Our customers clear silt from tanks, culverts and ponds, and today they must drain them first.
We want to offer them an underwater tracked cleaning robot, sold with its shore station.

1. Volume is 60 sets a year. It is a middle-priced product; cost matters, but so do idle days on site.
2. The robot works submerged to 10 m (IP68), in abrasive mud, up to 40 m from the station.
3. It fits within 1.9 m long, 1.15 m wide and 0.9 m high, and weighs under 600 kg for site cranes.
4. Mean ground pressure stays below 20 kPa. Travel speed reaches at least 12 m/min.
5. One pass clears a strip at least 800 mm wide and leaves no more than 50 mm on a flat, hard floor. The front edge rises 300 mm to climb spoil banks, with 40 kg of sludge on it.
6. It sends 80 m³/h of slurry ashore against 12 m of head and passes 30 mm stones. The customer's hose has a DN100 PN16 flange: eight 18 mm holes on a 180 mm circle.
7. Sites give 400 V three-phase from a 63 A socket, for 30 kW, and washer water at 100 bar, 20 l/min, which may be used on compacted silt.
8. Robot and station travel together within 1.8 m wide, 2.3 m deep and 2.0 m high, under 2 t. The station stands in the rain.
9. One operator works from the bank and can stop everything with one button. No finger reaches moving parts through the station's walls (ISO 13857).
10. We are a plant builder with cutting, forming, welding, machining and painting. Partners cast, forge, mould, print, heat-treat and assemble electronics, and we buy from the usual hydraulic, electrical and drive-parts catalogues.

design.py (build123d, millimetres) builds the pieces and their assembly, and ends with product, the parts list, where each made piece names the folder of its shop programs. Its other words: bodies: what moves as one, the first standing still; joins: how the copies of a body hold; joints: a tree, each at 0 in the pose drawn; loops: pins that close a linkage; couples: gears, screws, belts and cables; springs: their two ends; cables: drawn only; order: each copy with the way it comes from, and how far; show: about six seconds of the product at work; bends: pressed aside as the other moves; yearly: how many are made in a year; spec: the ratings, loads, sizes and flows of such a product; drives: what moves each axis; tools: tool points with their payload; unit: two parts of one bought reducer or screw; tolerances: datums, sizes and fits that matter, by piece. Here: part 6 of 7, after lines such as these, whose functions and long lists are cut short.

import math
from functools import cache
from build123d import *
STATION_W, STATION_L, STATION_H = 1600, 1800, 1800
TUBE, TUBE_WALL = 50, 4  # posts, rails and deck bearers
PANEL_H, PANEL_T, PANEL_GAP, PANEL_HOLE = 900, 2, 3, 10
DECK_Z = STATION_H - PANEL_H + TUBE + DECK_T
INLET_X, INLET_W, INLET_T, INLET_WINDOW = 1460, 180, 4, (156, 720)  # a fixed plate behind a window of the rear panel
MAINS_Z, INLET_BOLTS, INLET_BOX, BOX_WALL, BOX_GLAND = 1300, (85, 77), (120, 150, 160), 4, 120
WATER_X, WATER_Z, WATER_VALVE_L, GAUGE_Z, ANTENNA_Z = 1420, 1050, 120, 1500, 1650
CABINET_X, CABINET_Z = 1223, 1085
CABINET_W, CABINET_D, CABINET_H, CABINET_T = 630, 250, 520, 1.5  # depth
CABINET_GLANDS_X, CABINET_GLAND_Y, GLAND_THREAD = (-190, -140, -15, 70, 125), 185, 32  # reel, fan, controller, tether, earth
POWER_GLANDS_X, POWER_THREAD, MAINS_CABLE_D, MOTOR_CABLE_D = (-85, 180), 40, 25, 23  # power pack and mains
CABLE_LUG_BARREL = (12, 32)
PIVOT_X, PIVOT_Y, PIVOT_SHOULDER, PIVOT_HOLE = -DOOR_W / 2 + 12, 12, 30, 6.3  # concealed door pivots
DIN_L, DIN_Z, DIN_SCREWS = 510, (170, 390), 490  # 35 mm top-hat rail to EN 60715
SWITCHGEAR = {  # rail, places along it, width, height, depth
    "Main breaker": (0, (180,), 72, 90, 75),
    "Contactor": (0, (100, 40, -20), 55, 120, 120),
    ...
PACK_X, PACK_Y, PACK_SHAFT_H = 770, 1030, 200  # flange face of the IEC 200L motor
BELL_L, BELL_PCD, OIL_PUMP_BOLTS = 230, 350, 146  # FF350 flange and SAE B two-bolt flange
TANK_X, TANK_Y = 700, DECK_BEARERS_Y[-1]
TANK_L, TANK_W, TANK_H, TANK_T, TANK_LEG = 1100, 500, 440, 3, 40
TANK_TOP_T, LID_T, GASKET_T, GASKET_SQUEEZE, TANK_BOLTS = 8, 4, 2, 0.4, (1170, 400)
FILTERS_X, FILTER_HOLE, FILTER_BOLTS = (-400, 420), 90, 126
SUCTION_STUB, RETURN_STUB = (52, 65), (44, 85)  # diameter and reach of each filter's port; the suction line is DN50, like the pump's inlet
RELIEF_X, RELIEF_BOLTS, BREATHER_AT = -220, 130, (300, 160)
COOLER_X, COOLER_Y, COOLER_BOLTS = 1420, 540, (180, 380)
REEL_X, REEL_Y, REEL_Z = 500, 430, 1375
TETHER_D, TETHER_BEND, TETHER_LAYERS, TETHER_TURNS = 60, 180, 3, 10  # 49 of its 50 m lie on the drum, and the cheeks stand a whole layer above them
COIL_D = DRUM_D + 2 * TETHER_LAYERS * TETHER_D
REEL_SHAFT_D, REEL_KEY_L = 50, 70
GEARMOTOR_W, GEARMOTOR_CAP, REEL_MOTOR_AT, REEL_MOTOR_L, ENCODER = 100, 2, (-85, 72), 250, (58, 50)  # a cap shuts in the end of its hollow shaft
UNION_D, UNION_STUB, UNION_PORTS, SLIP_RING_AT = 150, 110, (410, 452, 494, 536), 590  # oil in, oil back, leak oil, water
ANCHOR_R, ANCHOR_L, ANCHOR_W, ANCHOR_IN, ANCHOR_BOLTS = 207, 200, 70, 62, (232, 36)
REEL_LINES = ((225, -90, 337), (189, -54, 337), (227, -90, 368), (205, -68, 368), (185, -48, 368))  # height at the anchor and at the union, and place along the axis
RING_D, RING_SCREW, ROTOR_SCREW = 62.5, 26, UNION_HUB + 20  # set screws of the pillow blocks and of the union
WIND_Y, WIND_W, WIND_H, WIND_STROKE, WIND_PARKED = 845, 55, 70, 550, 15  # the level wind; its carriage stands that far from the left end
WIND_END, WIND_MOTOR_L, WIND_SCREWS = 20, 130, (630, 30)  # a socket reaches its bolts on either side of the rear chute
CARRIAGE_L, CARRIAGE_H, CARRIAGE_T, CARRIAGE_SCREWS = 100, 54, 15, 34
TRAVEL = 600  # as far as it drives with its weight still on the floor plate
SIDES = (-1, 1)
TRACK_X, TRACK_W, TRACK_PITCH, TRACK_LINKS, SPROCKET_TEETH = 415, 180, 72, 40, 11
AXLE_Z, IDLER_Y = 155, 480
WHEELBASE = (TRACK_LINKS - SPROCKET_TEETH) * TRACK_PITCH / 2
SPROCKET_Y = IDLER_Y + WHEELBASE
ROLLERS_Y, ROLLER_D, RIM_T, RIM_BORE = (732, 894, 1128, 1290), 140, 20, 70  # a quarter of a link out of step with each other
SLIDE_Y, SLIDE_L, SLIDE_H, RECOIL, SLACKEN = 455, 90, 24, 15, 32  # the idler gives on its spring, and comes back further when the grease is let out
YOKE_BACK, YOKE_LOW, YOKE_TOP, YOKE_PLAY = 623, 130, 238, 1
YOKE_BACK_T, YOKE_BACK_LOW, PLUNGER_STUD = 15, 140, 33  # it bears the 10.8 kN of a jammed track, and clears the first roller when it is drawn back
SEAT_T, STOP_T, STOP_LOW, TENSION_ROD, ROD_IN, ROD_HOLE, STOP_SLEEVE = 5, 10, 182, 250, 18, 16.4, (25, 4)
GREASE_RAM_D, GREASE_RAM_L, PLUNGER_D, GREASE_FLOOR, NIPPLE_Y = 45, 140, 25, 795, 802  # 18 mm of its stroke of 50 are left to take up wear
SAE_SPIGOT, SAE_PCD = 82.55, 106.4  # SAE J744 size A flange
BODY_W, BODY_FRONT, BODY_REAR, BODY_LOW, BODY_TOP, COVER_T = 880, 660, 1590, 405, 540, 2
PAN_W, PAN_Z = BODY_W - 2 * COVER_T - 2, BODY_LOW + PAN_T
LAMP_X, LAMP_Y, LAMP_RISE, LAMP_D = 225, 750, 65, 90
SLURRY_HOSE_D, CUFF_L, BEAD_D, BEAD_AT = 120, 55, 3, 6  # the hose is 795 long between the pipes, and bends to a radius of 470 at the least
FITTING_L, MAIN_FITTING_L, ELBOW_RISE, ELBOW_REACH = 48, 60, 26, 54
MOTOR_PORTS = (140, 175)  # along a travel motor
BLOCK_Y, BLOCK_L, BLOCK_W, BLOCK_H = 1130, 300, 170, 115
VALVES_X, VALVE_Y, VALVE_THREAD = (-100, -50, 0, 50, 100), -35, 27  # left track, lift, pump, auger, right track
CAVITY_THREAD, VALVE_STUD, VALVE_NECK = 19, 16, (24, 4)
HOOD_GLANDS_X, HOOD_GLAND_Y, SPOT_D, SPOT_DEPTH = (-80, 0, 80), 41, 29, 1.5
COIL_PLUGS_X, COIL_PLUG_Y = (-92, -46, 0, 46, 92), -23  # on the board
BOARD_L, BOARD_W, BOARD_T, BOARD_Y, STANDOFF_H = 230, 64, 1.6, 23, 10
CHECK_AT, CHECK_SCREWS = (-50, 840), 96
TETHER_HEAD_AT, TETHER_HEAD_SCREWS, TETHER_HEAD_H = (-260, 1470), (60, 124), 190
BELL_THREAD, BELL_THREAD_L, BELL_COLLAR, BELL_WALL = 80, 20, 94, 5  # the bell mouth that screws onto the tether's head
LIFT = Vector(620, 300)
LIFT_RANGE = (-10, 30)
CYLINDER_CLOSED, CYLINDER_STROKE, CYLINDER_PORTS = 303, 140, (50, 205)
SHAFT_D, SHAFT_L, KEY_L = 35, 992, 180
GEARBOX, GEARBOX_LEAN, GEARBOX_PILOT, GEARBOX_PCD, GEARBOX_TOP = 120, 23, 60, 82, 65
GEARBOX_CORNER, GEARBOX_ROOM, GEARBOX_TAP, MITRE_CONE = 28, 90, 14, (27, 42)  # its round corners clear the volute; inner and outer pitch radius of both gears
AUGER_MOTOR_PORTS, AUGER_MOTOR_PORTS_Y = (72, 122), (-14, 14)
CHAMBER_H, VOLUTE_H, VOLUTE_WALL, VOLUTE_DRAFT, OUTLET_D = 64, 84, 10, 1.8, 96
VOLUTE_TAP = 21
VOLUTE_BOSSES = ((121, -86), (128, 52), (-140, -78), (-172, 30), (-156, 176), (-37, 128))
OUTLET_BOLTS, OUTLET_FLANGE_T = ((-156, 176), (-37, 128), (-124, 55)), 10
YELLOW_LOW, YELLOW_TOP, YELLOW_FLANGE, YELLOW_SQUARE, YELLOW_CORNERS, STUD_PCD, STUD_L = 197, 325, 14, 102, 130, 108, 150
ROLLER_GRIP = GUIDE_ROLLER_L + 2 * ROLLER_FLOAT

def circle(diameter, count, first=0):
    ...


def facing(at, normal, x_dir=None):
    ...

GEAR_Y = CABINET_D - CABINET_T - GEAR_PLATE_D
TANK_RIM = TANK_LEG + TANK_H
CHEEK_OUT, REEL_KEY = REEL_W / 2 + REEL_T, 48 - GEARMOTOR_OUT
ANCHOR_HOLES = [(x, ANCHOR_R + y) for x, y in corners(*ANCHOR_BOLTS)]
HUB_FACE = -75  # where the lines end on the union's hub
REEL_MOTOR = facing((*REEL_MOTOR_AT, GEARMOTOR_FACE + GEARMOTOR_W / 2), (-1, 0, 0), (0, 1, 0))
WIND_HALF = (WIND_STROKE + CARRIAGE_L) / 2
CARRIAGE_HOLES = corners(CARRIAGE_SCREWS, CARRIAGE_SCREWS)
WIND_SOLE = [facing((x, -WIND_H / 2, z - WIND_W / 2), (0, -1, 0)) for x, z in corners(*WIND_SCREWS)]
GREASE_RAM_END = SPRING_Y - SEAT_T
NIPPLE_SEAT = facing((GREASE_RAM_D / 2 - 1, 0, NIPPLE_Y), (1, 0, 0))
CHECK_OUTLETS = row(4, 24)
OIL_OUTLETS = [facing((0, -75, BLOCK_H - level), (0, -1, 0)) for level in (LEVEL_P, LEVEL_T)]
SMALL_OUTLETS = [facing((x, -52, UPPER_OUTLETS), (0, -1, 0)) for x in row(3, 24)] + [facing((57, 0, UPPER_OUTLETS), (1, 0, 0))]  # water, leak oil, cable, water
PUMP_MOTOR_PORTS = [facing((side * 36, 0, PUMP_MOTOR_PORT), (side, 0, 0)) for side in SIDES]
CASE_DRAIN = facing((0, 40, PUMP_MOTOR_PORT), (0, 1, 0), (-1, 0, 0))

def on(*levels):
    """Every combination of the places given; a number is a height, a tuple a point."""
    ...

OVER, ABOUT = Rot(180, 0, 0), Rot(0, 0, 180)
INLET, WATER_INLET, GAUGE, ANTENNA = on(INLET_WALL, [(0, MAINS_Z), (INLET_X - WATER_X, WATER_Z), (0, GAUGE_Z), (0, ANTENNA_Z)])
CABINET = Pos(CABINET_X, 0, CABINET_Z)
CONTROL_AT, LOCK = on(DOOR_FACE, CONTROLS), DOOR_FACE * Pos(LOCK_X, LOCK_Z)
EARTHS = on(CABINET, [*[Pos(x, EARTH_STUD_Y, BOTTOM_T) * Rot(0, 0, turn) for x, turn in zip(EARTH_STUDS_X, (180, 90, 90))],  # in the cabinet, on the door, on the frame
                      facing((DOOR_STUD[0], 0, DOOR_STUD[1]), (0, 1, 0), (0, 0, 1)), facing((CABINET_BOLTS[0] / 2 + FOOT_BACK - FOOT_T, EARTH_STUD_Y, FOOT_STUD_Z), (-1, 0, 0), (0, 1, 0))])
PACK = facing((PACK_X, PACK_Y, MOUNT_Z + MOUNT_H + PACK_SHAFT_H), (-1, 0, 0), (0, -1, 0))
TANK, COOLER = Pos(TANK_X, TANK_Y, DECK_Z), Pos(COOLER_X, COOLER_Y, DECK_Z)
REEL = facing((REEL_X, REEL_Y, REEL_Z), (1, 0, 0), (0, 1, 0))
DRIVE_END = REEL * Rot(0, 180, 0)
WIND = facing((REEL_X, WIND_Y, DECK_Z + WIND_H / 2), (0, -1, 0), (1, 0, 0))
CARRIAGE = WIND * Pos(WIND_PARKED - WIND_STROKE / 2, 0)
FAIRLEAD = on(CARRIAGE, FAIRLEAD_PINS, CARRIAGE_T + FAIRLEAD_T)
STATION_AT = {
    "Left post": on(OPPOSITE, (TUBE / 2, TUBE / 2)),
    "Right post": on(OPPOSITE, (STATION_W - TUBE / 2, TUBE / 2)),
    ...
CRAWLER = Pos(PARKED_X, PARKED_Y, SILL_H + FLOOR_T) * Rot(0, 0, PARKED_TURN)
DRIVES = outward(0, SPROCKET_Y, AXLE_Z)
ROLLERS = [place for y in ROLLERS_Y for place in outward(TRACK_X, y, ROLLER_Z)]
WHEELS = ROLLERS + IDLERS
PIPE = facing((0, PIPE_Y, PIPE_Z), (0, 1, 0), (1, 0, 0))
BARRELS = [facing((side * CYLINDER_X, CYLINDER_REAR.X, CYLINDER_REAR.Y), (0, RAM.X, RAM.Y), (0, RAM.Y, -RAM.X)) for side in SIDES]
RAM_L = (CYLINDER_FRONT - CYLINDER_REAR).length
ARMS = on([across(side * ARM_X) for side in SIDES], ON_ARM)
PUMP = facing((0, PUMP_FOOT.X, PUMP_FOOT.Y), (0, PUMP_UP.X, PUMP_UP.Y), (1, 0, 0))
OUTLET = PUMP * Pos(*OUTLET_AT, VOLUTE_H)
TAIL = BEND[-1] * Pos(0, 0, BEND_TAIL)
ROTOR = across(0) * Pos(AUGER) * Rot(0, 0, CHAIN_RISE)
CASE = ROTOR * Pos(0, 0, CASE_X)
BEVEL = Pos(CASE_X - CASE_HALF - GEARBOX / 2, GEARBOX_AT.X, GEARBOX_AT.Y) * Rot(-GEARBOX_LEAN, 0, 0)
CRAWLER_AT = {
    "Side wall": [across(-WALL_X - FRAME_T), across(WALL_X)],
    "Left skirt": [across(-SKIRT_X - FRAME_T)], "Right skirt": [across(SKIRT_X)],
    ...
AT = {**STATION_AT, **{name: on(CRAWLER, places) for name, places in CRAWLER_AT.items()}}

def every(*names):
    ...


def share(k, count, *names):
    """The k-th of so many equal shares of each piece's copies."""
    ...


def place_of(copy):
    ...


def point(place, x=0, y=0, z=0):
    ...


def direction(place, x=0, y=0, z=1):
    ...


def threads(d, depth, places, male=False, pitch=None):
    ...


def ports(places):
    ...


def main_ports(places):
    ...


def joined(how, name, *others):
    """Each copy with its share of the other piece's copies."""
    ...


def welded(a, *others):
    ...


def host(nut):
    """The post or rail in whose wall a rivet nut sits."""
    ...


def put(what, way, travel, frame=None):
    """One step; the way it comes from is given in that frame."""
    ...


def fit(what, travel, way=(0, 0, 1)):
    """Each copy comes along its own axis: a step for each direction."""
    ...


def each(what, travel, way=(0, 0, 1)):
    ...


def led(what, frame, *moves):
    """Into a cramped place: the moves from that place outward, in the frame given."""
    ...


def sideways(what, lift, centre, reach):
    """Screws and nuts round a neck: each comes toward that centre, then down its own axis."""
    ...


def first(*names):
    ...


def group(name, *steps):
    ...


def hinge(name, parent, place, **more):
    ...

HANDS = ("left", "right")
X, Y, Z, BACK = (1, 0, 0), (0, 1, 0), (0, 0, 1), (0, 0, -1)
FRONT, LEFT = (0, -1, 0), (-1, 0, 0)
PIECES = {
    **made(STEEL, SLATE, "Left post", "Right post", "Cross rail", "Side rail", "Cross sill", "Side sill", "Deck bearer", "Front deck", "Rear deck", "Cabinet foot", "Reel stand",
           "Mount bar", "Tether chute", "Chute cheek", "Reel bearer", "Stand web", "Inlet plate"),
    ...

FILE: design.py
for name, tapped_holes in {
        "Bell housing": threads(12, 20, on(circle(OIL_PUMP_BOLTS, 2), BELL_L)),
        "Tether anchor": threads(8, 10, on(ANCHOR_HOLES, CHEEK_OUT, OVER)),
        "Level wind": threads(8, 15, WIND_SOLE),
        "Wind carriage": threads(8, 12, on(CARRIAGE_HOLES, CARRIAGE_T)),
        "Tether head": threads(BELL_THREAD, BELL_THREAD_L, TETHER_HEAD_H, True, 2),
        "Pillow ring": threads(8, (RING_D - REEL_SHAFT_D) / 2, facing((0, RING_D / 2, RING_SCREW), Y)),
        "Union rotor": threads(8, 40, facing((0, REEL_SHAFT_D / 2 + 40, ROTOR_SCREW), Y)),
        "Travel motor": ports([facing((52, 0, -z), X) for z in MOTOR_PORTS]),
        "Auger motor": ports([facing((55, y, z), X) for y, z in zip(AUGER_MOTOR_PORTS_Y, AUGER_MOTOR_PORTS)]),
        "Pump motor": main_ports(PUMP_MOTOR_PORTS) + ports(CASE_DRAIN),
        "Grease ram": threads(16, ROD_IN, GREASE_RAM_END) + threads(6, 8, NIPPLE_SEAT),
        "Grease plunger": threads(16, PLUNGER_STUD, YOKE_BACK, True),
        "Cylinder barrel": ports([facing((36, 0, z), X) for z in CYLINDER_PORTS]),
        "Gearbox": threads(12, GEARBOX_TAP, on(circle(SAE_PCD, 2, 90), GEARBOX_TOP)) + threads(8, GEARBOX_TAP, on(Rot(0, 90, 0), circle(GEARBOX_PCD, 4, 45), GEARBOX / 2)),
        "Volute": threads(8, 12, on(circle(STUD_PCD, 4, 45) + list(OUTLET_BOLTS), VOLUTE_H)) + threads(10, VOLUTE_TAP, on(list(VOLUTE_BOSSES), OVER)),
        **dict.fromkeys(("Valve", "Lift valve", "Pump valve"), threads(VALVE_THREAD, VALVE_STUD - VALVE_NECK[1], -VALVE_NECK[1], True, 2)),
        "Lamp body": threads(6, 11, [facing((side * LAMP_D / 2, 0, 0), (side, 0, 0)) for side in SIDES])}.items():
    PIECES[name]["threads"] = tapped_holes

WHEEL_NAMES = [f"{hand} roller {k + 1}" for k in range(len(ROLLERS_Y)) for hand in HANDS] + [f"{hand} idler" for hand in HANDS]
RIMS = [share(k, len(ROLLERS), "Roller rim") for k in range(len(ROLLERS))] + [[rim] for rim in every("Idler rim")]  # of each wheel
EARTHING = ("Earth stud", "Cable lug", "Earth washer", "Earth nut")
MOVING = {
    "door": every("Cabinet door", "Control body", "Control block", "Red lamp", "Green lamp", "Selector knob", "Green button", "Red button", "Lock barrel", "Lock nut",
                  "Door seal", "Pivot screw") + every("Nut plate")[-2:] + share(3, len(EARTHS), *EARTHING),
    "lock": every("Lock plug", "Lock tongue", "Lock screw"),
    "power pack": every("Pack rotor", "Pack coupling", "Oil pump shaft"),
    "reel": every("Reel drum", "Reel disc", "Reel cheek", "Anchor cheek", "Reel shaft", "Reel key", "Pillow ring", "Union rotor", "Stub screw", "Gearmotor hub", "Tether coil", "Tether anchor", "Anchor screw"),
    "level wind": every("Wind carriage", "Fairlead plate", "Fairlead screw", "Fairlead pin", "Fairlead circlip"),
    **{f"{hand} fairlead roller": share(k, 2, "Fairlead roller") for k, hand in enumerate(HANDS)},
    **{f"{hand} track": share(k, 2, "Drive axle", "Axle bearing ring", "Axle shim", "Axle circlip", "Core plug", "Sprocket", "Hub cap", "Sprocket bolt", "Travel shaft") for k, hand in enumerate(HANDS)},
    **{name: share(k, len(RIMS), "Wheel hub", "Wheel bearing", "Wheel seal") + RIMS[k] for k, name in enumerate(WHEEL_NAMES)},
    **{f"{hand} recoil": share(k, 2, "Grease ram", "Track nipple", "Tension rod", "Stop nut", "Spring seat", "Stop sleeve") for k, hand in enumerate(HANDS)},
    **{f"{hand} yoke": share(k, 2, "Yoke back", "Yoke arm", "Slide block", "Idler bolt", "Idler axle", "Idler sleeve", "Grease plunger", "Yoke nut")
       + share(len(ROLLERS) + k, len(RIMS), "Wheel bearing ring") for k, hand in enumerate(HANDS)},
    **{f"{hand} cylinder": share(k, 2, "Cylinder barrel", "Cylinder elbow", "Cylinder hose end") for k, hand in enumerate(HANDS)},
    **{f"{hand} ram": share(k, 2, "Cylinder rod") for k, hand in enumerate(HANDS)},
    "lift": every("Trough", "End plate", "Guard", "Guard bar", "Guard tab", "Guard screw", "Arm cheek", "Drive cheek", "Arm cap", "Rod lug", "Pump bed", "Duct side", "Duct floor",
                  "Lift pin", "Lift circlip", "Jet stay", "Stay screw", "Jet bar", "Jet nozzle", "Jet elbow", "Auger cap", "Auger bearing", "Auger seal", "Cap screw", "Grease nipple",
                  "Chain case", "Chain lid", "Chain", "Case bearing", "Case seal", "Case dowel", "Case screw", "Case bolt", "Gearbox", "Gearbox screw", "Auger motor", "Auger motor bolt",
                  "Auger elbow", "Wear plate", "Volute", "Volute bolt", "Seal housing", "Seal seat", "Seat cup", "Bearing housing", "Thrust bearing", "Pump bearing", "Pump stud", "Stud nut",
                  "Pump column", "Column screw", "Pump motor", "Pump motor bolt", "Pump hose end", "Outlet flange", "Outlet bolt", "Bend start", "Bend middle", "Bend tail",
                  "Lug bar", "Case tab", "Case bush", "Chain tensioner", "Tensioner pin", "Filler plug", "Pump spacer", "Pump lip seal", "Oil plug", "Drain elbow")
    + share(1, 2, "Cylinder pin", "Cylinder circlip") + share(0, 2, "Hose bead", "Hose cuff", "Hose clamp"),
    "auger": every("Auger shaft", "Auger key", "Long core", "Short core", "Rotor plug", "Set screw", "Left flight", "Right flight", "Auger bearing ring", "Chain sleeve", "Sleeve key",
                   "Auger chain wheel", "Case bearing ring"),
    "gearbox": every("Gearbox output", "Gearbox chain wheel"),
    "auger motor": every("Gearbox input", "Auger motor shaft"),
    "impeller": every("Impeller", "Pump shaft", "Pump key", "Impeller washer", "Impeller bolt", "Face seal", "Thrust bearing ring", "Pump bearing ring", "Pump circlip", "Pump coupling", "Pump motor shaft")}
STILL = {body: [copy for copy in every(*names) if not any(copy in moving for moving in MOVING.values())] for body, names in (("station", STATION_AT), ("chassis", CRAWLER_AT))}

POSTS = (("Left post-1", "Right post-1"), ("Left post-2", "Right post-2"), ("Left post-1", "Right post-2"), ("Left post-2", "Right post-1"))  # front, rear, left, right
CHEEKS = ("Arm cheek-1", "Arm cheek-2", "Drive cheek-1", "Arm cheek-3")  # from the left
CONTROL_CAPS = sorted(every("Red lamp", "Green lamp", "Selector knob", "Green button", "Red button"), key=lambda cap: CONTROL_AT.index(place_of(cap)))
JOINS = [
    *[weld for k in range(4) for tube in every("Cross rail", "Side rail")[2 * k:2 * k + 2] + every("Cross sill", "Side sill")[k:k + 1] for weld in welded(tube, *POSTS[k])],
    *[weld for tube in every("Side sill")[2:] for weld in welded(tube, *every("Cross sill"))],
    *[weld for tube in every("Deck bearer")[:-1] for weld in welded(tube, "Side rail-1", "Side rail-3")], *welded(every("Deck bearer")[-1], "Side rail-2", "Side rail-4"),
    *[[eye, tube, "weld"] for eye, tube in zip(every("Lifting eye"), POSTS[0] + POSTS[1])],
    *joined("weld", "Floor plate", "Cross sill"), *[weld for half in every("Floor plate") for weld in welded(half, *every("Side sill"))],
    *joined("weld", "Front deck", "Cabinet foot", "Reel stand", "Stand web", "Reel bearer"), *joined("weld", "Reel stand", "Stand web", "Pillow nut"), *joined("weld", "Stand web", "Torque nut"),
    *[weld for tube in every("Reel bearer") for weld in welded(tube, "Cross rail-1", "Deck bearer-1")], *welded("Inlet plate-1", "Rear deck-1", "Left post-2", "Cross rail-4"),
    ["Torque bush-1", "Gearmotor-1", "press"], ["Torque bush-2", "Union case-1", "press"],
    *welded("Front deck-1", "Cross rail-1", "Side rail-1", "Side rail-3", "Deck bearer-1"), *welded("Rear deck-1", "Cross rail-3", "Side rail-1", "Side rail-3", *every("Deck bearer")[:-1]),
    *joined("weld", "Mount bar", "Front deck", "Rear deck"), *joined("weld", "Chute cheek", "Tether chute"), *[[cheek, tube, "weld"] for cheek, tube in zip(every("Chute cheek"), every("Reel bearer"))],
    *joined("weld", "Rear chute", "Front deck", "Rear deck"),
    *[[nut, host(nut), "crimp"] for nut in every("Rivet nut")],
    *[[f"Control body-{k + 1}", cap, "press"] for k, cap in enumerate(CONTROL_CAPS)],  # buttons and knobs move in their heads as sold
    *[[stud, sheet, "weld"] for stud, sheet in zip(every("Earth stud"), 3 * ["Cabinet bottom-1"] + ["Cabinet door-1", "Cabinet foot-1"])], *joined("glue", "Door seal", "Cabinet door"),
    *joined("weld", "Cabinet shell", "Cabinet bottom", "Cabinet top", "Cabinet front", "Gear plate", "Door gutter"), *welded("Gear plate-1", *every("Nut plate")[:-2]),
    *welded("Cabinet front-1", "Cabinet bottom-1", "Cabinet top-1", "Door lug-1", "Door lug-2"), *welded("Cabinet door-1", *every("Nut plate")[-2:]),
    *joined("weld", "Door gutter", "Cabinet bottom", "Cabinet top", "Door lip"), *welded(*every("Door lip")),
    *[[copy, f"DIN rail-{gear[0] + 1}", "snap"] for name, gear in SWITCHGEAR.items() for copy in every(name)],
    *joined("weld", "Tank end", "Tank shell", "Tank top", "Drain socket"), *joined("weld", "Tank shell", "Tank top", "Tank baffle"),
    *joined("weld", "Reel drum", "Reel cheek", "Anchor cheek"), *joined("weld", "Reel shaft", "Reel disc"), ["Reel disc-1", "Reel cheek-1", "weld"], ["Reel disc-2", "Anchor cheek-1", "weld"],
    *joined("weld", "Fairlead plate", "Fairlead pin"), *joined("snap", "Fairlead circlip", "Fairlead pin"),
    *joined("press", "Pack coupling", "Pack rotor"),
    *joined("weld", "Side wall", "Track web", "Spring stop", "Front bulkhead", "Rear bulkhead", "Tail plate", "Body floor"),
    *[weld for k, plate in enumerate(("Left skirt-1", "Right skirt-1")) for weld in welded(plate, *share(k, 2, "Track web", "Spring stop"))],
    *joined("weld", "Track web", "Spring stop"),
    *joined("weld", "Front bulkhead", "Body floor", "Cover bearer", "Lift lug", "Cylinder lug"),
    *joined("weld", "Body end", "Body floor", "Cover bearer"),
    *joined("weld", "Gusset", "Front bulkhead"), *welded("Body floor-1", *every("Gusset")[:2]), *[[gusset, wall, "weld"] for gusset, wall in zip(every("Gusset")[2:], every("Side wall"))],
    *welded("Tether seat-1", "Body floor-1", "Side wall-1", "Rear bulkhead-1"),
    ["Hose cuff-1", "Bend tail-1", "clamp"], ["Hose cuff-2", "Discharge pipe-1", "clamp"], *joined("clamp", "Hose clamp", "Hose cuff"),
    *joined("weld", "Eye post", "Body floor", "Cover bearer"), *joined("weld", "Spring seat", "Stop sleeve"), ["Hose bead-1", "Bend tail-1", "weld"], ["Hose bead-2", "Discharge pipe-1", "weld"],
    *joined("weld", "Rear bulkhead", "Body floor"), *joined("weld", "Tail plate", "Body floor", "Discharge pipe"), *joined("weld", "Discharge pipe", "Discharge flange"),
    *[pair for clip, shaft in (("Axle circlip", "Drive axle"), ("Lift circlip", "Lift pin"), ("Cylinder circlip", "Cylinder pin"), ("Pump circlip", "Pump shaft")) for pair in joined("snap", clip, shaft)],
    *joined("press", "Lift bush", "Lift lug"), *joined("weld", "Hand rail", "Rail post"), *joined("press", "Hand rail", "Rail plug"), *joined("weld", "Yoke arm", "Yoke back", "Slide block"),
    *joined("press", "Axle housing", "Axle bearing", "Axle seal"), *joined("press", "Drive axle", "Axle bearing ring", "Core plug"),
    *[[hub, rim, "weld"] for hub, rims in zip(every("Wheel hub"), RIMS) for rim in rims], *joined("press", "Wheel hub", "Wheel bearing", "Wheel seal"),
    *joined("glue", "Roller axle", "Roller sleeve"), *joined("glue", "Idler axle", "Idler sleeve"),  # glue on a round seat is retaining compound; here it also keeps the water out
    *joined("weld", "Trough", "End plate", "Arm cheek", "Drive cheek", "Rod lug", "Pump bed", "Duct side", "Duct floor"),
    *[weld for bar in every("Guard bar") for weld in welded(bar, *every("End plate"))], *welded("Guard bar-1", "Trough-1"),
    *joined("weld", "End plate", "Guard tab"), *joined("weld", "Drive cheek", "Case tab"),
    *joined("weld", "Lug bar", "Rod lug"), *welded("Lug bar-1", *CHEEKS[:2]), *welded("Lug bar-2", *CHEEKS[2:]),
    *welded("Arm cap-1", *CHEEKS[:2]), *welded("Arm cap-2", *CHEEKS[2:]), *welded("Pump bed-1", *CHEEKS[1:3]),
    *joined("weld", "Duct side", "Pump bed", "Duct floor"), *joined("weld", "Duct floor", "Pump bed"),
    *joined("weld", "Jet bar", "Jet stay", "Jet nozzle"),
    *welded("Long core-1", "Rotor plug-1", "Rotor plug-2", *every("Left flight"), "Right flight-1"),
    *welded("Short core-1", "Rotor plug-3", "Rotor plug-4", *every("Right flight")[1:]),
    *joined("press", "Auger cap", "Auger bearing", "Auger seal"), *joined("glue", "Auger shaft", "Auger bearing ring"),
    *[[half, copy, "press"] for k, half in enumerate(("Chain case-1", "Chain lid-1")) for copy in share(k, 2, "Case bearing", "Case seal")],
    *joined("press", "Chain case", "Case dowel", "Tensioner pin"), *joined("press", "Chain lid", "Case bush"), *joined("press", "Chain sleeve", "Case bearing ring"),
    *joined("glue", "Gearbox output", "Gearbox chain wheel"), *joined("glue", "Chain sleeve", "Auger chain wheel"),
    *joined("press", "Pump shaft", "Thrust bearing ring", "Pump bearing ring", "Face seal"), *joined("press", "Seal housing", "Seat cup", "Pump lip seal"),
    *joined("press", "Bearing housing", "Pump bearing"),
    *joined("weld", "Bend start", "Outlet flange", "Bend middle"), *joined("weld", "Bend middle", "Bend tail")]
# The joints that screws close under water take flange sealant: motor and gearbox spigots, auger caps, chain case, wear plate, outlet flange, the pump's housings and column.

ABEAM = Rot(0, 90, 0)  # turns z of a crawler's place to its x
JOINTS = [
    hinge("door", "station", CABINET * Pos(PIVOT_X, PIVOT_Y, CABINET_H / 2) * OVER, range=[0, 90], after={"lock": 90}, holds_by="hand"),
    hinge("lock", "door", LOCK, holds_by=["Lock plug-1", "Lock barrel-1"]),  # a stop inside the lock allows a quarter turn only
    hinge("power pack", "station", PACK),
    hinge("reel", "station", REEL),
    {"name": "level wind", "type": "slide", "on": "station", "moves": "level wind", "at": point(CARRIAGE), "axis": direction(CARRIAGE, *X), "range": [-WIND_PARKED, WIND_STROKE - WIND_PARKED]},
    *[hinge(f"{hand} fairlead roller", "level wind", pin * Pos(0, 0, ROLLER_GRIP / 2)) for hand, pin in zip(HANDS, FAIRLEAD)],
    {"name": "travel", "type": "slide", "on": "station", "moves": "chassis", "at": point(CRAWLER, 0, IDLER_Y + WHEELBASE / 2), "axis": direction(CRAWLER, *FRONT), "range": [0, TRAVEL], "lifts_off": True},
    *[hinge(f"{hand} track", "chassis", CRAWLER * Pos(side * TRACK_X, SPROCKET_Y, AXLE_Z) * ABEAM) for hand, side in zip(HANDS, SIDES)],
    *[{"name": f"{hand} recoil", "type": "slide", "on": "chassis", "moves": f"{hand} recoil", "at": point(seat), "axis": direction(seat), "range": [0, RECOIL]}
      for hand, seat in zip(HANDS, AT["Recoil spring"])],
    *[{"name": f"{hand} yoke", "type": "slide", "on": f"{hand} recoil", "moves": f"{hand} yoke", "at": point(ram, z=GREASE_FLOOR - SLACKEN), "axis": direction(ram), "range": [0, SLACKEN],
       "holds_by": share(k, 2, "Grease ram", "Grease plunger")} for k, (hand, ram) in enumerate(zip(HANDS, AT["Grease ram"]))],  # the grease behind the nipple holds it, and the taut track is its stop
    *[hinge(name, name.replace("idler", "yoke") if "idler" in name else "chassis", CRAWLER * Pos(wheel.position) * ABEAM) for name, wheel in zip(WHEEL_NAMES, WHEELS)],
    hinge("lift", "chassis", CRAWLER * Pos(0, LIFT.X, LIFT.Y) * ABEAM * OVER, range=list(LIFT_RANGE)),
    *[hinge(f"{hand} cylinder", "chassis", CRAWLER * Pos(barrel.position) * ABEAM) for hand, barrel in zip(HANDS, BARRELS)],
    *[{"name": f"{hand} ram", "type": "slide", "on": f"{hand} cylinder", "moves": f"{hand} ram", "at": point(ram), "axis": direction(ram),
       "range": [round(CYLINDER_CLOSED + out - RAM_L, 2) for out in (0, CYLINDER_STROKE)]} for hand, ram in zip(HANDS, AT["Cylinder rod"])],
    hinge("auger", "lift", CRAWLER * ROTOR),
    hinge("gearbox", "lift", AT["Gearbox output"][0]),
    hinge("auger motor", "lift", CRAWLER * BEVEL),
    hinge("impeller", "lift", CRAWLER * PUMP * OVER)]


def wheel_steps(k, axle, sleeve):
    """Hub, rim, bearings, seals and axle of one wheel."""
    frame, inner, outer = CRAWLER * WHEELS[k], *[share(2 * k + end, 2 * len(RIMS), "Wheel bearing", "Wheel bearing ring") for end in (0, 1)]
    return (first(f"Wheel hub-{k + 1}") + put(RIMS[k][:1], BACK, 70, frame) + fit(RIMS[k][1:], 30) + put(inner, BACK, 35, frame) + put(outer, Z, 35, frame)
            + fit(share(k, len(RIMS), "Wheel seal"), 15, BACK) + put([axle], BACK, 150, frame) + put([sleeve], Z, 35, frame))


def rotor_steps(core, plugs, flights):
    return first(core) + [step for flight in flights for step in fit([flight], 130, Y if "Right" in flight else FRONT)] + fit(plugs, 30, BACK)


def final_drive(k):
    mine, frame = lambda *names: share(k, 2, *names), CRAWLER * DRIVES[k]
    inner, outer = [share(2 * k + n, 4, "Axle bearing", "Axle bearing ring") for n in (0, 1)]
    return (first(*mine("Axle housing")) + put(outer, Z, 35, frame) + put(mine("Axle seal"), Z, 15, frame) + put(mine("Drive axle"), Z, 85, frame)
            + put(inner, BACK, 42, frame) + put(mine("Axle shim"), BACK, 25, frame) + put(mine("Axle circlip"), BACK, 25, frame) + fit(mine("Core plug"), 12))


def undercarriage(k):
    hand, out, mine = HANDS[k], (SIDES[k], 0, 0), lambda *names: share(k, 2, *names)
    steps = put(mine("Track guide"), Z, 30) + fit(mine("Guide screw"), 20)
    steps += group(f"{hand} idler", wheel_steps(len(ROLLERS) + k, *mine("Idler axle", "Idler sleeve")))
    steps += group(f"{hand} tensioner", first(*mine("Yoke back")), put(mine("Yoke arm"), FRONT, 20, CRAWLER), fit(mine("Slide block"), 12), fit(mine("Grease ram", "Grease plunger"), 30), fit(mine("Yoke nut"), 20),
                   fit(mine("Track nipple"), 10), fit(mine("Tension rod"), 20), group(f"{hand} seat", first(*mine("Spring seat")), fit(mine("Stop sleeve"), 10)), put([f"@{hand} seat"], Y, TENSION_ROD, CRAWLER),
                   fit(mine("Recoil spring"), TENSION_ROD), put([f"@{hand} idler"], FRONT, 160, CRAWLER), fit(mine("Idler bolt"), 40))
    steps += put([f"@{hand} tensioner"], FRONT, 650, CRAWLER) + fit(mine("Stop nut"), 52)
    for n in range(k, len(ROLLERS), 2):
        steps += group(WHEEL_NAMES[n], wheel_steps(n, f"Roller axle-{n + 1}", f"Roller sleeve-{n + 1}"))
        steps += put([f"@{WHEEL_NAMES[n]}"], BACK, 110) + fit([f"Roller bolt-{n + 1}", f"Skirt screw-{n + 1}"], 30)
    steps += group(f"{hand} final drive", final_drive(k)) + put([f"@{hand} final drive"], out, 30, CRAWLER)
    steps += put(mine("Travel motor", "Travel shaft"), (-SIDES[k], 0, 0), 61, CRAWLER)
    for bolt in mine("Travel motor bolt"):
        through_the_tail = [(0, 0, 100), (-SIDES[k] * 65, 0, 0), (0, 200, 0)]
        steps += led([bolt], CRAWLER, (-SIDES[k] * 46, 0, 0), *(through_the_tail if (CRAWLER.inverse() * place_of(bolt)).position.Z > AXLE_Z else [(0, 0, -110)]))
    steps += fit(mine("Sprocket"), 30) + fit(mine("Hub cap"), 10) + fit(mine("Sprocket bolt"), 40)
    return steps + [{"put": mine("Track rubber", "Track cores"), "in_place": "wound"}]  # the endless track goes on from the side with the idler drawn back, the sprocket lying in it


ON_PUMP, ON_CASE = CRAWLER * PUMP, CRAWLER * CASE
PUMP_STEPS = group(
    "pump", first("Pump shaft-1"), put(every("Thrust bearing", "Thrust bearing ring"), BACK, 135, ON_PUMP), put("Pump circlip", BACK, 115, ON_PUMP),
    group("seal", first("Seal housing-1"), put(every("Seal seat", "Seat cup"), BACK, 45, ON_PUMP), put("Pump lip seal", Z, 80, ON_PUMP), fit("Oil plug", 12)), put(["@seal"], BACK, 190, ON_PUMP), put("Face seal", BACK, 75, ON_PUMP),
    fit("Pump spacer", 300), put("Bearing housing", Z, 240, ON_PUMP), put(every("Pump bearing", "Pump bearing ring"), Z, 130, ON_PUMP),
    fit("Pump key", 8, X), group("volute", first("Volute-1"), fit("Pump stud", 15)), put(["@volute"], BACK, 150, ON_PUMP), sideways("Stud nut", 16, ON_PUMP, 60),
    put("Impeller", BACK, 70, ON_PUMP), fit("Impeller washer", 25), fit("Impeller bolt", 30), put("Wear plate", BACK, 10, ON_PUMP),
    fit("Pump coupling", 40), fit("Pump column", 150), sideways("Column screw", 25, ON_PUMP, 60), put(every("Pump motor", "Pump motor shaft"), Z, 55, ON_PUMP), sideways("Pump motor bolt", 25, ON_PUMP, 60),
    group("bend", first("Outlet flange-1"), fit("Bend start", 20), fit("Bend middle", 20), fit("Bend tail", 20), fit(["Hose bead-1"], 12, BACK)), put(["@bend"], Z, 10, ON_PUMP), sideways("Outlet bolt", 22, CRAWLER * OUTLET, 60), fit(every("Pump hose end", "Drain elbow"), 18))
AUGER_DRIVE_STEPS = group(
    "auger drive", first("Chain case-1"), fit("Filler plug", 15), fit("Case dowel", 20), fit("Tensioner pin", 30), put(every("Gearbox", "Gearbox input", "Gearbox output"), BACK, 62, ON_CASE), fit("Gearbox screw", 30),
    group("sleeve", first("Chain sleeve-1"), fit("Sleeve key", 8, X), fit("Auger chain wheel", 60)), put(["@sleeve"], Z, 45, ON_CASE), fit("Gearbox chain wheel", 45),
    [{"put": ["Chain-1"], "in_place": "wound"}], fit("Chain tensioner", 50), fit("Chain lid", 45), fit("Case bush", 45), fit("Case screw", 58), fit(every("Case bearing", "Case bearing ring"), 22), fit("Case seal", 15, BACK),
    put(every("Auger motor", "Auger motor shaft"), Z, 50, CRAWLER * BEVEL), sideways("Auger motor bolt", 25.2, CRAWLER * BEVEL, 60), fit("Auger elbow", 15))
HEAD_STEPS = group(
    "head", first("Trough-1"), put(["End plate-1"], LEFT, 20, CRAWLER), put(["End plate-2"], X, 20, CRAWLER), fit("Guard bar", 30), fit("Guard tab", 20),
    put(every("Arm cheek", "Rod lug"), (0, 2, 1), 40, CRAWLER), group("drive cheek", first("Drive cheek-1"), fit("Case tab", 10)), put(["@drive cheek"], (0, 2, 1), 40, CRAWLER), fit("Lug bar", 140),
    fit("Arm cap", 20, Y), put("Pump bed", Y, 300, ON_PUMP), put("Duct side", Y, 30, ON_PUMP), put("Duct floor", Y, 220, ON_PUMP),
    AUGER_DRIVE_STEPS, put(["@auger drive"], X, 330, ON_CASE), fit("Case bolt", 62),
    PUMP_STEPS, put(["@pump"], Y, 420, ON_PUMP), fit("Volute bolt", 35),
    group("long rotor", rotor_steps("Long core-1", every("Rotor plug")[:2], every("Left flight") + ["Right flight-1"])),
    group("short rotor", rotor_steps("Short core-1", every("Rotor plug")[2:], every("Right flight")[1:])),
    put(["@long rotor"], (0, -1, 0.2), 300, CRAWLER), put(["@short rotor"], (0, -1, 0.2), 300, CRAWLER),
    group("auger shaft", first("Auger shaft-1"), fit("Auger key", 10, X)), put(["@auger shaft"], X, SHAFT_L, CRAWLER),
    *[led([screw], plug, (0, 25, 0), (-300, 0, 0)) if k % 2 else fit([screw], 25) for k, (screw, plug) in enumerate(zip(every("Set screw"), AT["Rotor plug"]))],
    *[group(f"{hand} cap", first(f"Auger cap-{k + 1}"), fit(share(k, 2, "Auger bearing", "Auger bearing ring"), 40), fit(share(k, 2, "Auger seal"), 22, BACK), fit(share(k, 2, "Grease nipple"), 10))
      + put([f"@{hand} cap"], (SIDES[k], 0, 0), 42, CRAWLER) for k, hand in enumerate(HANDS)],
    fit("Cap screw", 25), put("Guard", (0, -2, 1), 40, CRAWLER), fit("Guard screw", 15),
    group("jet bar", first("Jet bar-1"), fit("Jet nozzle", 10), fit("Jet stay", 20, X), fit("Jet elbow", 15)), put(["@jet bar"], Y, 20, CRAWLER * ARMS[0]), fit("Stay screw", 15))
VALVE_BOX_STEPS = group(
    "valve box", first("Manifold-1"), fit("Valve ring", 10), fit(every("Valve", "Lift valve", "Pump valve"), 105), fit("Standoff", 10), fit("Valve board", 15), fit("Board screw", 10), fit("Hood ring", 125), fit("Valve hood", 120),
    fit("Hood screw", 25), fit("Hood gland", 12), fit(every("Port plug", "Valve hose end", "Lift hose end", "Main hose end", "Supply hose end"), 20))
COVER_STEPS = group(
    "cover", first("Body cover-1"), fit("Lamp bracket", 10), fit("Lamp bolt", 20), fit("Lamp nut", 15),
    *[put(share(k, 2, "Lamp body", "Lamp bezel", "Lamp lenses"), Z, 70) for k in (0, 1)], fit("Lamp screw", 15))

CRAWLER_STEPS = group(
    "crawler", first("Body floor-1"), put("Rear bulkhead", BACK, 20), put("Side wall", BACK, 20), put("Front bulkhead", FRONT, 20, CRAWLER), put("Eye post", Z, 20), put("Cover bearer", Z, 20), put("Body end", Y, 20, CRAWLER), put("Tail plate", Y, 20, CRAWLER),
    put(every("Gusset")[:2], Z, 140), put(every("Gusset")[2:], Y, 30, CRAWLER), put("Tether seat", BACK, 20),
    put(every("Lift lug", "Cylinder lug"), FRONT, 20, CRAWLER), fit("Lift bush", 30), fit("Discharge pipe", 100), fit("Discharge flange", 25), fit(["Hose bead-2"], 12, BACK),
    put("Track web", Z, 30), put("Spring stop", BACK, 120), put("Left skirt", LEFT, 20, CRAWLER), put("Right skirt", X, 20, CRAWLER),
    undercarriage(0), undercarriage(1), fit("Travel hose end", 15),
    VALVE_BOX_STEPS, put(["@valve box"], Z, 150), fit("Manifold bolt", 25), put(every("Check valve", "Tether head"), Z, 150), fit(every("Floor bolt", "Tether bolt"), 27), fit("Floor nut", 15),
    HEAD_STEPS, put(["@head"], FRONT, 300, CRAWLER), fit("Lift pin", 48), fit("Lift circlip", 8),
    *[group(f"hose end {k + 1}", first(f"Hose cuff-{k + 1}"), fit([f"Hose clamp-{k + 1}"], 40)) + put([f"@hose end {k + 1}"], BACK, CUFF_L + 5, cuff) for k, cuff in enumerate(AT["Hose cuff"])],
    *[put(share(k, 2, "Cylinder barrel", "Cylinder rod"), (0, -1, 2), 90, CRAWLER) for k in (0, 1)], fit("Cylinder pin", 55), fit("Cylinder circlip", 8), fit(every("Cylinder elbow", "Cylinder hose end"), 15),
    COVER_STEPS, put(["@cover"], Z, 270), fit("Eye bolt", 25),
    *[group(f"{hand} rail", first(f"Hand rail-{k + 1}"), put(share(k, 2, "Rail post"), (SIDES[k], 0, 0), 80, CRAWLER), fit(share(k, 2, "Rail plug"), 15)) + put([f"@{hand} rail"], Z, 20) for k, hand in enumerate(HANDS)],
    fit("Post bolt", 25), fit("Bell mouth", 25))
DOOR_STEPS = group(
    "door", first("Cabinet door-1"), put(every("Nut plate")[-2:], Y, 25), *[fit([f"{name}-4"], 25) for name in EARTHING], *[fit([f"Control body-{k + 1}", cap], 22) for k, cap in enumerate(CONTROL_CAPS)],
    fit("Control block", 20, BACK), fit(every("Lock barrel", "Lock plug"), 25), fit("Lock nut", 20, BACK), put("Door seal", Y, 25))
CABINET_STEPS = group(
    "cabinet", first("Cabinet shell-1"), put("Cabinet bottom", BACK, 10), *[fit(every(name)[:3], 25) for name in EARTHING],
    put("Cabinet top", Z, 10), group("gear plate", first("Gear plate-1"), fit(every("Nut plate")[:-2], 20)), put(["@gear plate"], FRONT, 260),
    group("gutter", first("Door gutter-1"), each("Door lip", 10)), put(["@gutter"], FRONT, 40),
    group("cabinet front", first("Cabinet front-1"), put("Door lug", Y, 10)), put(["@cabinet front"], FRONT, 30),
    *[led(share(k, 2, "Cabinet bolt"), CABINET, (0, 0, 60), (-40 * side, 0, 0), (0, -CABINET_D, 0)) for k, side in enumerate(SIDES)],
    fit("DIN rail", 240), fit("Rail screw", 12), fit(every(*SWITCHGEAR), 240), put("Pivot washer", FRONT, 25),
    DOOR_STEPS, put(["@door"], FRONT, 60), fit("Pivot screw", 45),
    *[led([copy], CABINET, (0, 65, 0), (0, 0, -165), (-150, 70, 0), (0, 0, -90)) for copy in every("Lock tongue", "Lock screw")],
    group("gland plate", first("Gland plate-1"), fit(every("Cabinet gland", "Power gland"), 15), fit(every("Gland nut", "Power gland nut"), 12, BACK)), put(["@gland plate"], BACK, 15), fit("Gland plate screw", 10))
REEL_STEPS = group(
    "reel", first("Reel drum-1"), fit(every("Reel cheek", "Anchor cheek"), 10), fit("Reel disc", 10), fit("Reel shaft", 820), fit("Tether anchor", 70), fit("Anchor screw", 15),
    [{"put": ["Tether coil-1"], "in_place": "wound"}], fit(every("Union case", "Union rotor"), 385), put(["Torque bush-2"], LEFT, 25),
    fit(every("Pillow block", "Pillow ring"), 170), fit("Reel key", 10, X), fit(every("Gearmotor", "Gearmotor hub"), 110), put(["Torque bush-1"], LEFT, 25), fit("Stub screw", 42))
WIND_STEPS = group(
    "level wind", first("Level wind-1", "Wind carriage-1"), group("fairlead", first("Fairlead plate-1"), fit("Fairlead pin", 12)), put(["@fairlead"], FRONT, 10), fit("Fairlead screw", 22),
    fit("Fairlead roller", 75), fit("Fairlead circlip", 8))
PACK_STEPS = group(
    "power pack", first("Pack motor-1", "Pack rotor-1"), fit("Pack coupling", 105), fit("Bell housing", 215), fit("Bell bolt", 58), sideways("Bell nut", 20, PACK, 70),
    fit(every("Oil pump", "Oil pump shaft"), 70), fit("Oil pump bolt", 35))
TANK_STEPS = group(
    "tank", first("Tank shell-1"), put("Tank baffle", Z, TANK_H), fit("Tank top", 10), fit("Tank end", 20, X), fit("Drain socket", 20), fit("Drain plug", 18),
    fit("Sight gauge", 20), *[led([nut], TANK, (0, -TANK_W / 2, 0), (0, 0, 200)) for nut in every("Gauge nut")[1:]], fit("Tank gasket", 10), fit("Tank lid", 10), fit("Lid bolt", 18),
    fit(every("Suction filter", "Return filter", "Relief block", "Breather", "Level switch"), 310), fit("Filter bolt", 22), fit(every("Leak oil hose end", "Drain hose end"), 15))
ORDER = sum([
    first("Left post-1"), put(["Cross sill-1"], X, 20), put(["Right post-1"], X, 20), put("Side sill", Y, 20), put(["Left post-2", "Right post-2"], Y, 20), put(["Cross sill-2"], Y, 60),
    each("Floor plate", STATION_H), put(every("Cross rail")[::2], Z, PANEL_H), put(every("Side rail")[::2], Z, PANEL_H), put(every("Deck bearer")[:-1], Z, 60),
    put("Reel bearer", Z, 60), group("chute", first("Tether chute-1"), put(["Chute cheek-1"], LEFT, 10), put(["Chute cheek-2"], X, 10)), put(["@chute"], BACK, 190),
    put("Front deck", Z, PANEL_H), put("Rear deck", Z, PANEL_H), put("Rear chute", BACK, 110), put(every("Cabinet foot", "Mount bar", "Inlet plate"), Z, 20), *[fit([f"{name}-5"], 60) for name in EARTHING],
    *[group(f"{hand} stand", first(f"Reel stand-{k + 1}"), fit(share(k, 2, "Pillow nut"), 20), put(share(k, 2, "Stand web"), LEFT, 10), fit(share(k, 2, "Torque nut"), 60))
      + put([f"@{hand} stand"], Z, 20) for k, hand in enumerate(HANDS)],
    put(every("Cross rail")[1::2], Z, 60), put(every("Side rail")[1::2], Z, 60), put(every("Deck bearer")[-1:], Z, 60), fit("Lifting eye", 60),
    fit("Rivet nut", 22), WIND_STEPS, put(["@level wind"], Z, 140), fit("Wind bolt", 70), put("Motor mount", Z, 50), fit("Mount nut", 100), PACK_STEPS, put(["@power pack"], Z, 50), fit("Foot nut", 21),
    TANK_STEPS, put(["@tank"], Z, 20), put("Cooler", Z, 20), fit("Deck bolt", 22), fit("Deck nut", 100),
    REEL_STEPS, led(["@reel"], Location(), (0, 0, 200), (60, (STATION_L + TUBE) / 4 - REEL_Y, 0), (0, 0, 660)), fit("Pillow bolt", 48),
    fit(["Torque bolt-1"], 150), led(["Torque bolt-2"], Location(), (-44, 0, 0), (0, -480, 0)),
    CABINET_STEPS, led(["@cabinet"], CABINET, (0, 0, 20), (0, -260, 0)), fit("Cabinet nut", 15),
    fit("Mains inlet", 45), group("inlet box", first("Inlet box-1"), fit("Inlet gland", 15)), put(["@inlet box"], FRONT, 45), fit("Inlet screw", 30),
    fit("Water inlet", 35), fit(every("Antenna", "Pressure gauge"), 30),
    *[led([copy], Location(), (0, -70, 0), (250, 0, 0)) for copy in ("Water nut-1", "Water valve-1", "Antenna nut-1", "Gauge nut-1")],
    fit("Rear panel", 200), fit(every("Front finger guard", "Side finger guard"), 40), fit(every("Front panel", "Side panel"), 40), each("Roof", 60), fit("Panel bolt", 27),
    CRAWLER_STEPS, put(["@crawler"], FRONT, 1700, CRAWLER)], [])


def mouth(copy):
    """The open end of a hose fitting, and a point further out on its line."""
    place = place_of(copy) * (Pos(ELBOW_REACH, 0, ELBOW_RISE) * ABEAM if "elbow" in copy else Pos(0, 0, MAIN_FITTING_L if copy.startswith(("Main", "Pump", "Supply")) else FITTING_L))
    return lambda out=0: tuple((CRAWLER.inverse() * place * Pos(0, 0, out)).position)


def run(d, *route, finish="black rubber", radius=None):
    """A hose or cable from corner to corner; a body's name says what carries it from there on. The crawler's bodies take the crawler's coordinates."""
    knots = []
    for item in route:
        if isinstance(item, str):
            body = item
        else:
            knots.append((body, ((Location() if body in ("station", "door", "reel", "level wind") else CRAWLER) * Pos(*item)).position))
    through = [(*knots[0], knots[1][1] - knots[0][1])]
    for (_, a), (body, b), (_, c) in zip(knots, knots[1:], knots[2:]):
        before, after = (b - a).normalized(), (c - b).normalized()
        reach = (radius or BEND_DIAMETERS * d) * math.tan(math.radians(before.get_angle(after) / 2))
        through += [(body, b - before * reach, before), (body, b + after * reach, after)] if reach > 0.5 else [(body, b, after)]
    through.append((*knots[-1], knots[-1][1] - knots[-2][1]))
    return {"d": d, "finish": finish, "through": [[body, [round(v, 2) for v in at], [round(v, 4) for v in along.normalized()]] for body, at, along in through]}


def hose(d, *route, **more):
    return run(d, *route, radius=LEAST_BEND[d], **more)


def wire(d, *route):
    return run(d, *route, finish="black plastic")


def earth_wire(d, *route):
    return run(d, *route, finish="#a8c820 plastic")


def lug_end(k, reach=CABLE_LUG_BARREL[0] + 1):
    """On the line of the k-th lug's barrel, that far from its stud; the wire ends on the barrel's floor."""
    return point(EARTHS[k], reach, 0, 5)


def in_cabinet(x, y, z):
    return tuple((CABINET * Pos(x, y, z)).position)


def from_gear(x, height, level):
    """Down from the switchgear of that height, through the gland under it, to a level above the deck."""
    return "station", in_cabinet(x, CABINET_GLAND_Y, DIN_Z[0] - height / 2), (CABINET_X + x, CABINET_GLAND_Y, DECK_Z + level)


def from_controller(x, y, level):
    """Down in front of the contactors, and through the gland under the controller to that height; x and y place the lead in the gland."""
    x += CABINET_GLANDS_X[2]
    return ("station", in_cabinet(x, 195 + y, DIN_Z[1] - 45), in_cabinet(x, 195 + y, 290 - y), in_cabinet(x, 85 + y, 270 - y), in_cabinet(x, 85 + y, 90 + y),
            in_cabinet(x, CABINET_GLAND_Y + y, 50 + y), (CABINET_X + x, CABINET_GLAND_Y + y, level))


def along_the_deck(lane, x):
    """From behind the cabinet round its foot, along the front of the reel and back at that x; the lanes lie side by side."""
    z = DECK_Z + 10
    return (905 - lane, 265 + lane, z), (905 - lane, 90 + lane, z), (x, 90 + lane, z)


def jumper(d, a, b):
    """Between the upper terminals of two rail units."""
    (xa, za), (xb, zb) = [(SWITCHGEAR[name][1][k], DIN_Z[SWITCHGEAR[name][0]] + SWITCHGEAR[name][3] / 2) for name, k in (a, b)]
    top, y = max(za, zb) + 4 * d, GEAR_Y - 30
    return wire(d, "station", in_cabinet(xa, y, za), in_cabinet(xa, y, top), in_cabinet(xb, y, top), in_cabinet(xb, y, zb))


def outlet(place):
    """An outlet of the tether's head, and a point further out on its line."""
    return lambda out=0: tuple((Pos(*TETHER_HEAD_AT, PAN_Z) * place * Pos(0, 0, out)).position)


def hoses(k):
    """What one side of the crawler takes: the travel motor's pair, the cylinder's pair, the jet hose and the lamp's lead."""
    side, barrel = SIDES[k], f"{HANDS[k]} cylinder"
    lines = []
    for n in (0, 1):
        valve, motor = mouth(f"Valve hose end-{4 * k + n + 1}"), mouth(f"Travel hose end-{2 * k + n + 1}")
        x, y, z = motor()[0], motor()[1], valve()[2]
        lines.append(hose(HOSE_D, "chassis", valve(), valve(40), (x, y - 100, z), (x, y, z), motor()))
    tail, nose, jet = mouth(f"Cylinder elbow-{k + 1}"), mouth(f"Cylinder hose end-{k + 1}"), mouth(f"Jet elbow-{k + 1}")
    outlets = [[(CHECK_AT[0] + x, y, PAN_Z + 61) for y in (CHECK_AT[1] - 80, turn)] for x, turn in zip(CHECK_OUTLETS, (715, 695, 685, 708))]
    lines.append(hose(PILOT_HOSE_D, "chassis", *outlets[3 * k], (side * 173, 700, 480), (side * 173, 604, 528), barrel, tail(52), tail()))
    lines.append(hose(PILOT_HOSE_D, "chassis", *outlets[1 + k], (side * 135, 680 - 25 * (1 - k), 470), (side * 135, 600, 500), barrel, (side * 150, 520, 600), nose(110), nose()))
    water = outlet(SMALL_OUTLETS[3 * k])
    feed = [water(), water(50), (-325, 1210, 700), (-305, 1050, water()[2])] if side < 0 else [water(), (305, *water()[1:])]  # a bow on the left and a corner on the right are slack for the lowered head
    lines.append(hose(HOSE_D, "chassis", *feed, (side * 305, 700, 585), "lift", *([(-370, 470, 560)] if side < 0 else []), jet(50), jet()))
    gland = (HOOD_GLANDS_X[1 + k], BLOCK_Y + HOOD_GLAND_Y)
    lines.append(wire(8, "chassis", (side * LAMP_X, LAMP_Y + 50, BODY_TOP + LAMP_RISE), (side * LAMP_X, 960, BODY_TOP + LAMP_RISE), (side * 120, 1080, 710), (*gland, 710), (*gland, BOARD_TOP)))
    return lines


def head_hoses(n):
    """Up through the deck and over to the head: one hose to the auger's motor, and one in a loop to a side of the pump's motor, which swings 200 mm toward it."""
    start, motor = mouth(f"Valve hose end-{n + 3}"), mouth(f"Auger elbow-{n + 1}")
    reach = 67 + 27 * n
    auger = hose(HOSE_D, "chassis", start(), start(reach), (*start(reach)[:2], 650 - 50 * n), "lift", motor(175 - 75 * n), motor())
    start, motor = mouth(f"Main hose end-{n + 1}"), mouth(f"Pump hose end-{n + 1}")
    reach = 102 + 32 * n
    return [auger, hose(PUMP_HOSE_D, "chassis", start(), start(reach), (*start(reach)[:2], 700), "lift", (motor(104)[0], 760, 730), motor(104), motor())]


def supply_hose(n):
    """From the tether's head in a wide sweep to the manifold's left end."""
    start, end = outlet(OIL_OUTLETS[n]), mouth(f"Supply hose end-{n + 1}")
    return hose(MAIN_HOSE_D, "chassis", start(), start(40), (end(122)[0], start(139)[1], end()[2]), end(122), end())


def reel_line(d, start, end, z):
    """A half turn on the outside of the right cheek, from the anchor to the union's hub."""
    radius = (start - end) / 2 - 1
    far = -ANCHOR_L / 2 - 60 - radius
    return run(d, "reel", *[point(REEL, x, y, z) for x, y in ((-ANCHOR_L / 2, start), (far, start), (far, end), (HUB_FACE, end))], radius=radius)


BEND_DIAMETERS, PILOT_HOSE_D, HOSE_D, DRAIN_HOSE_D, PUMP_HOSE_D, MAIN_HOSE_D, TETHER_CABLE_D = 3.15, 12, 18, 20, 24, 28, 13
SUCTION_HOSE_D, SUCTION_BEND = 60, 180  # DN50, with a wire helix
LEAST_BEND = {PILOT_HOSE_D: 50, HOSE_D: 65, DRAIN_HOSE_D: 90, PUMP_HOSE_D: 100, MAIN_HOSE_D: 120, TETHER_D: TETHER_BEND}  # DN6, DN10, DN12, DN16 and DN19 to SAE 100R17, 210 bar
BOARD_TOP = PAN_Z + BLOCK_H + STANDOFF_H + BOARD_T
FAIRLEAD_X, DROP_Y, SLACK_Z, PORTS_Z = CARRIAGE.position.X, 790, PAN_Z + TETHER_HEAD_H + TETHER_BEND + 2, DECK_Z + TANK_RIM + TANK_TOP_T + 40
ENCODER_END, WIND_PLUG = point(DRIVE_END * REEL_MOTOR, z=REEL_MOTOR_L + ENCODER[1]), point(WIND, -WIND_HALF - WIND_END - WIND_MOTOR_L / 2, 0, -1.5)
UNION_X, UNION_TOP = [REEL_X + z for z in UNION_PORTS], REEL_Z + UNION_STUB
SUCTION, PRESSURE, LEAK_OIL, TERMINAL_BOX = point(PACK, 0, 110, BELL_L + 70), point(PACK, 0, 110, BELL_L + 190), point(PACK, -81, 35, BELL_L + 30), point(PACK, 100, 225, -190)
SUCTION_X = TANK_X + FILTERS_X[0] - SUCTION_STUB[1]
LEAK_OIL_ENDS = [point(place, z=FITTING_L) for place in AT["Leak oil hose end"] + AT["Drain hose end"]]
DRAIN_OUT, CABLE_OUT, DRAIN_IN = outlet(SMALL_OUTLETS[1]), outlet(SMALL_OUTLETS[2]), mouth("Drain elbow-1")

# Supply: 400 V three-phase, 59 A, cable 5 x 16 mm2, which bears 66 A at 40 C, from the inlet in its sealed box to the main breaker of 63 A.
#   earth: the green-yellow cores meet in the earth terminal, which is wired to the cabinet; door and frame have a stud and a wire of their own
#   power pack motor, 30 kW 55 A: three star-delta contactors and the overload relay, cable 7 x 10 mm2, which bears 40 A a core and carries 32
#   reel gear motor, 0.75 kW 2 A, and its brake: the inverter, cable 7 x 1.5 mm2; its encoder: the inverter, screened cable 4 x 2 x 0.14 mm2
#     the encoder counts the turns, which give the layer and the length paid out; the inverter sets the torque that keeps 300 N on the tether at that radius,
#     so the crawler draws the tether off and the reel takes up slack, at up to 290 mm/s on the inner layer; with two turns left, the controller stops the tracks and the brake falls
#   cooler fan, 180 W 0.6 A: the motor starter, cable 4 x 1.5 mm2
#   rail power supply: the first control breaker
#   phase monitor: the main breaker, 3 x 1.5 mm2; its contact lies in the safety relay's loop, so the oil pump can neither start backward nor run on two phases
# 24 V DC, 20 A, from the rail power supply, which limits its own current; it is set to 27 V, since the tether drops 3.5 V:
#   controller, radio receiver (its antenna on the inlet plate, by coaxial cable), door lamps, selectors and buttons, 2 A, in the door's loom
#   unloading valve, 1.3 A: an output of the controller, which shuts it once the motor runs in delta; cable 2 x 1 mm2
#   water valve, 0.6 A: an output of the controller, which opens it only at the transmitter's command and with 5 m of tether paid out; cable 2 x 1 mm2
#   level wind, 3.5 A: the supply of those outputs and the controller's RS-485, which moves it one tether's width for each turn of the reel; cable 2 x 1.5 mm2 + 2 x 0.25 mm2
#   the tank's level and temperature switch: the safety relay, cable 2 x 1 mm2
#   the red stop buttons, the transmitter's stop and the tank's switch open the safety relay, which drops contactors, starter, inverter, reel brake and the supply of the controller's outputs
#   valve board, 8 A, with its RS-485 pair: second control breaker, slip ring, tether, hood gland; cable 2 x 4 mm2 + 2 x 0.5 mm2
#   on the board: nine coil outputs of 1.2 A (left track, lift, pump, auger, right track; one coil of a valve at a time) and two lamps of 0.85 A
# Oil, 160 bar, up to 95 l/min: tank, suction filter, hose DN50, pump, relief block, rotary union, tether, manifold; back through union, cooler and return filter.
#   pump, auger and both tracks at full speed take 64 + 17 + 13 = 94 l/min with their leakage; each DN19 line then loses 14 bar, union, cooler and filter 5,
#   and a valve 10, which leaves 116 bar at the motors; with all valves shut the pump goes off stroke
#   leak oil of the slurry pump's motor, 2 l/min: its own line DN12 through tether and union to the tank; its 56 m lose 1.2 bar with VG46 at 40 C and 3.8 bar in cold water,
#   and the rise and the union 1.3 more, so the motor's shaft seal sees 5 of its 25 bar at the most
# Water, 100 bar 19 l/min from a pressure washer: inlet, water valve, rotary union, tether, both ends of the jet bar.
CABLES = [
    hose(TETHER_D, "level wind", (FAIRLEAD_X, REEL_Y + (COIL_D - TETHER_D) / 2, REEL_Z), (FAIRLEAD_X, DROP_Y, CRAWLER.position.Z + SLACK_Z),
         "chassis", (*TETHER_HEAD_AT, SLACK_Z), (*TETHER_HEAD_AT, PAN_Z + TETHER_HEAD_H)),
    supply_hose(0), supply_hose(1),
    *[hose(PILOT_HOSE_D, "chassis", end(), (CHECK_AT[0], CHECK_AT[1] + 60, end()[2])) for end in map(mouth, every("Lift hose end"))],
    *hoses(0), *hoses(1), *head_hoses(0), *head_hoses(1),
    hose(DRAIN_HOSE_D, "chassis", DRAIN_OUT(), DRAIN_OUT(80), (-260, 1200, 585), (-320, 920, 635), "lift", (-275, 720, 680), DRAIN_IN(105), DRAIN_IN()),  # its bow has slack for the lowered head
    {"d": SLURRY_HOSE_D, "finish": "black rubber", "through": [["lift", point(CRAWLER * TAIL, z=10), direction(CRAWLER * TAIL)], ["chassis", point(CRAWLER * PIPE, z=-10), direction(CRAWLER * PIPE)]]},
    wire(TETHER_CABLE_D, "chassis", CABLE_OUT(), CABLE_OUT(60), (-160, 1240, 720), (HOOD_GLANDS_X[0], BLOCK_Y + HOOD_GLAND_Y, 720), (HOOD_GLANDS_X[0], BLOCK_Y + HOOD_GLAND_Y, BOARD_TOP)),
    *[wire(4, "chassis", *[(plug + x, BLOCK_Y + BOARD_Y + COIL_PLUG_Y, BOARD_TOP + up) for up in (0, z)], (valve + x, BLOCK_Y + VALVE_Y + 19.5, BOARD_TOP + z))
      for plug, valve in zip(COIL_PLUGS_X, VALVES_X) for x, z in (((-4, 26), (4, 66)) if valve else ((0, 26),))],
    run(SUCTION_HOSE_D, "station", (SUCTION_X, TANK_Y, PORTS_Z), *[(SUCTION_X - SUCTION_BEND - 2, y, z) for y, z in ((TANK_Y, PORTS_Z), (PACK_Y, 1570))], (*SUCTION[:2], 1570), SUCTION, radius=SUCTION_BEND),
    hose(MAIN_HOSE_D, "station", PRESSURE, (*PRESSURE[:2], PORTS_Z + 10), (454, 1300, PORTS_Z + 10), (454, TANK_Y - 87, PORTS_Z + 10)),
    hose(HOSE_D, "station", LEAK_OIL, (LEAK_OIL[0], PACK_Y + 150, LEAK_OIL[2]), (590, PACK_Y + 150, 1580), (*LEAK_OIL_ENDS[0][:2], 1580), LEAK_OIL_ENDS[0]),
    hose(MAIN_HOSE_D, "station", (506, TANK_Y - 87, PORTS_Z + 10), (506, 1300, PORTS_Z + 10), (506, 1120, 1680), (UNION_X[0], 900, 1680), (UNION_X[0], REEL_Y, 1680), (UNION_X[0], REEL_Y, UNION_TOP)),
    hose(MAIN_HOSE_D, "station", (UNION_X[1], REEL_Y, UNION_TOP), (UNION_X[1], REEL_Y, 1620), (COOLER_X + 32, COOLER_Y - 150, 1620), (COOLER_X + 32, COOLER_Y - 150, 1468)),
    hose(MAIN_HOSE_D, "station", (COOLER_X + 32, COOLER_Y + 150, 1468), (COOLER_X + 32, COOLER_Y + 150, 1620), (1340, 1250, 1620), (1340, TANK_Y, PORTS_Z), (1205, TANK_Y, PORTS_Z)),
    hose(DRAIN_HOSE_D, "station", *[(UNION_X[2], y, z) for y, z in ((REEL_Y + UNION_STUB, REEL_Z), (680, REEL_Z), (680, 1590))], (*LEAK_OIL_ENDS[1][:2], 1590), LEAK_OIL_ENDS[1]),
    hose(HOSE_D, "station", point(WATER_INLET, z=-WATER_VALVE_L), (WATER_X, 1560, WATER_Z), (WATER_X, 1300, 1480), (WATER_X, 1150, 1480), (1100, 760, 1480), (UNION_X[3], 640, REEL_Z),
         (UNION_X[3], REEL_Y + UNION_STUB, REEL_Z), finish="blue rubber"),
    run(5, "station", *[(TANK_X + RELIEF_X + x, TANK_Y, PORTS_Z + 30) for x in (60, 140)], (800, 1580, 1570), (INLET_X, 1630, 1570), (INLET_X, 1700, GAUGE_Z), point(GAUGE, z=INLET_T - 25)),
    *[reel_line(d, *line) for d, line in zip((MAIN_HOSE_D, MAIN_HOSE_D, HOSE_D, DRAIN_HOSE_D, TETHER_CABLE_D), REEL_LINES)],
    wire(MAINS_CABLE_D, *from_gear(POWER_GLANDS_X[1], 90, 18), (1560, 305, DECK_Z + 18), (1560, 1400, DECK_Z + 18),
         *[point(INLET, 0, y, z) for y, z in ((DECK_Z + 18 - MAINS_Z, -BOX_GLAND), (15, -BOX_GLAND), (15, INLET_T - 40))]),
    wire(MOTOR_CABLE_D, *from_gear(POWER_GLANDS_X[0], 90, 15), (1060, 310, DECK_Z + 15), (TERMINAL_BOX[0], 730, DECK_Z + 15), (TERMINAL_BOX[0], 730, TERMINAL_BOX[2]), TERMINAL_BOX),
    wire(10, *from_gear(CABINET_GLANDS_X[1], 90, 55), (CABINET_X + CABINET_GLANDS_X[1], 640, DECK_Z + 55), (1230, 640, DECK_Z + 55), (1230, COOLER_Y, DECK_Z + 255), (COOLER_X - 130, COOLER_Y, DECK_Z + 255)),
    wire(11, *from_gear(CABINET_GLANDS_X[0] - 4, 130, 10), (CABINET_X + CABINET_GLANDS_X[0] - 4, 265, DECK_Z + 10), *along_the_deck(0, ENCODER_END[0] - 15),
         (ENCODER_END[0] - 15, 700, DECK_Z + 10), (ENCODER_END[0] - 15, 700, ENCODER_END[2] - 49)),
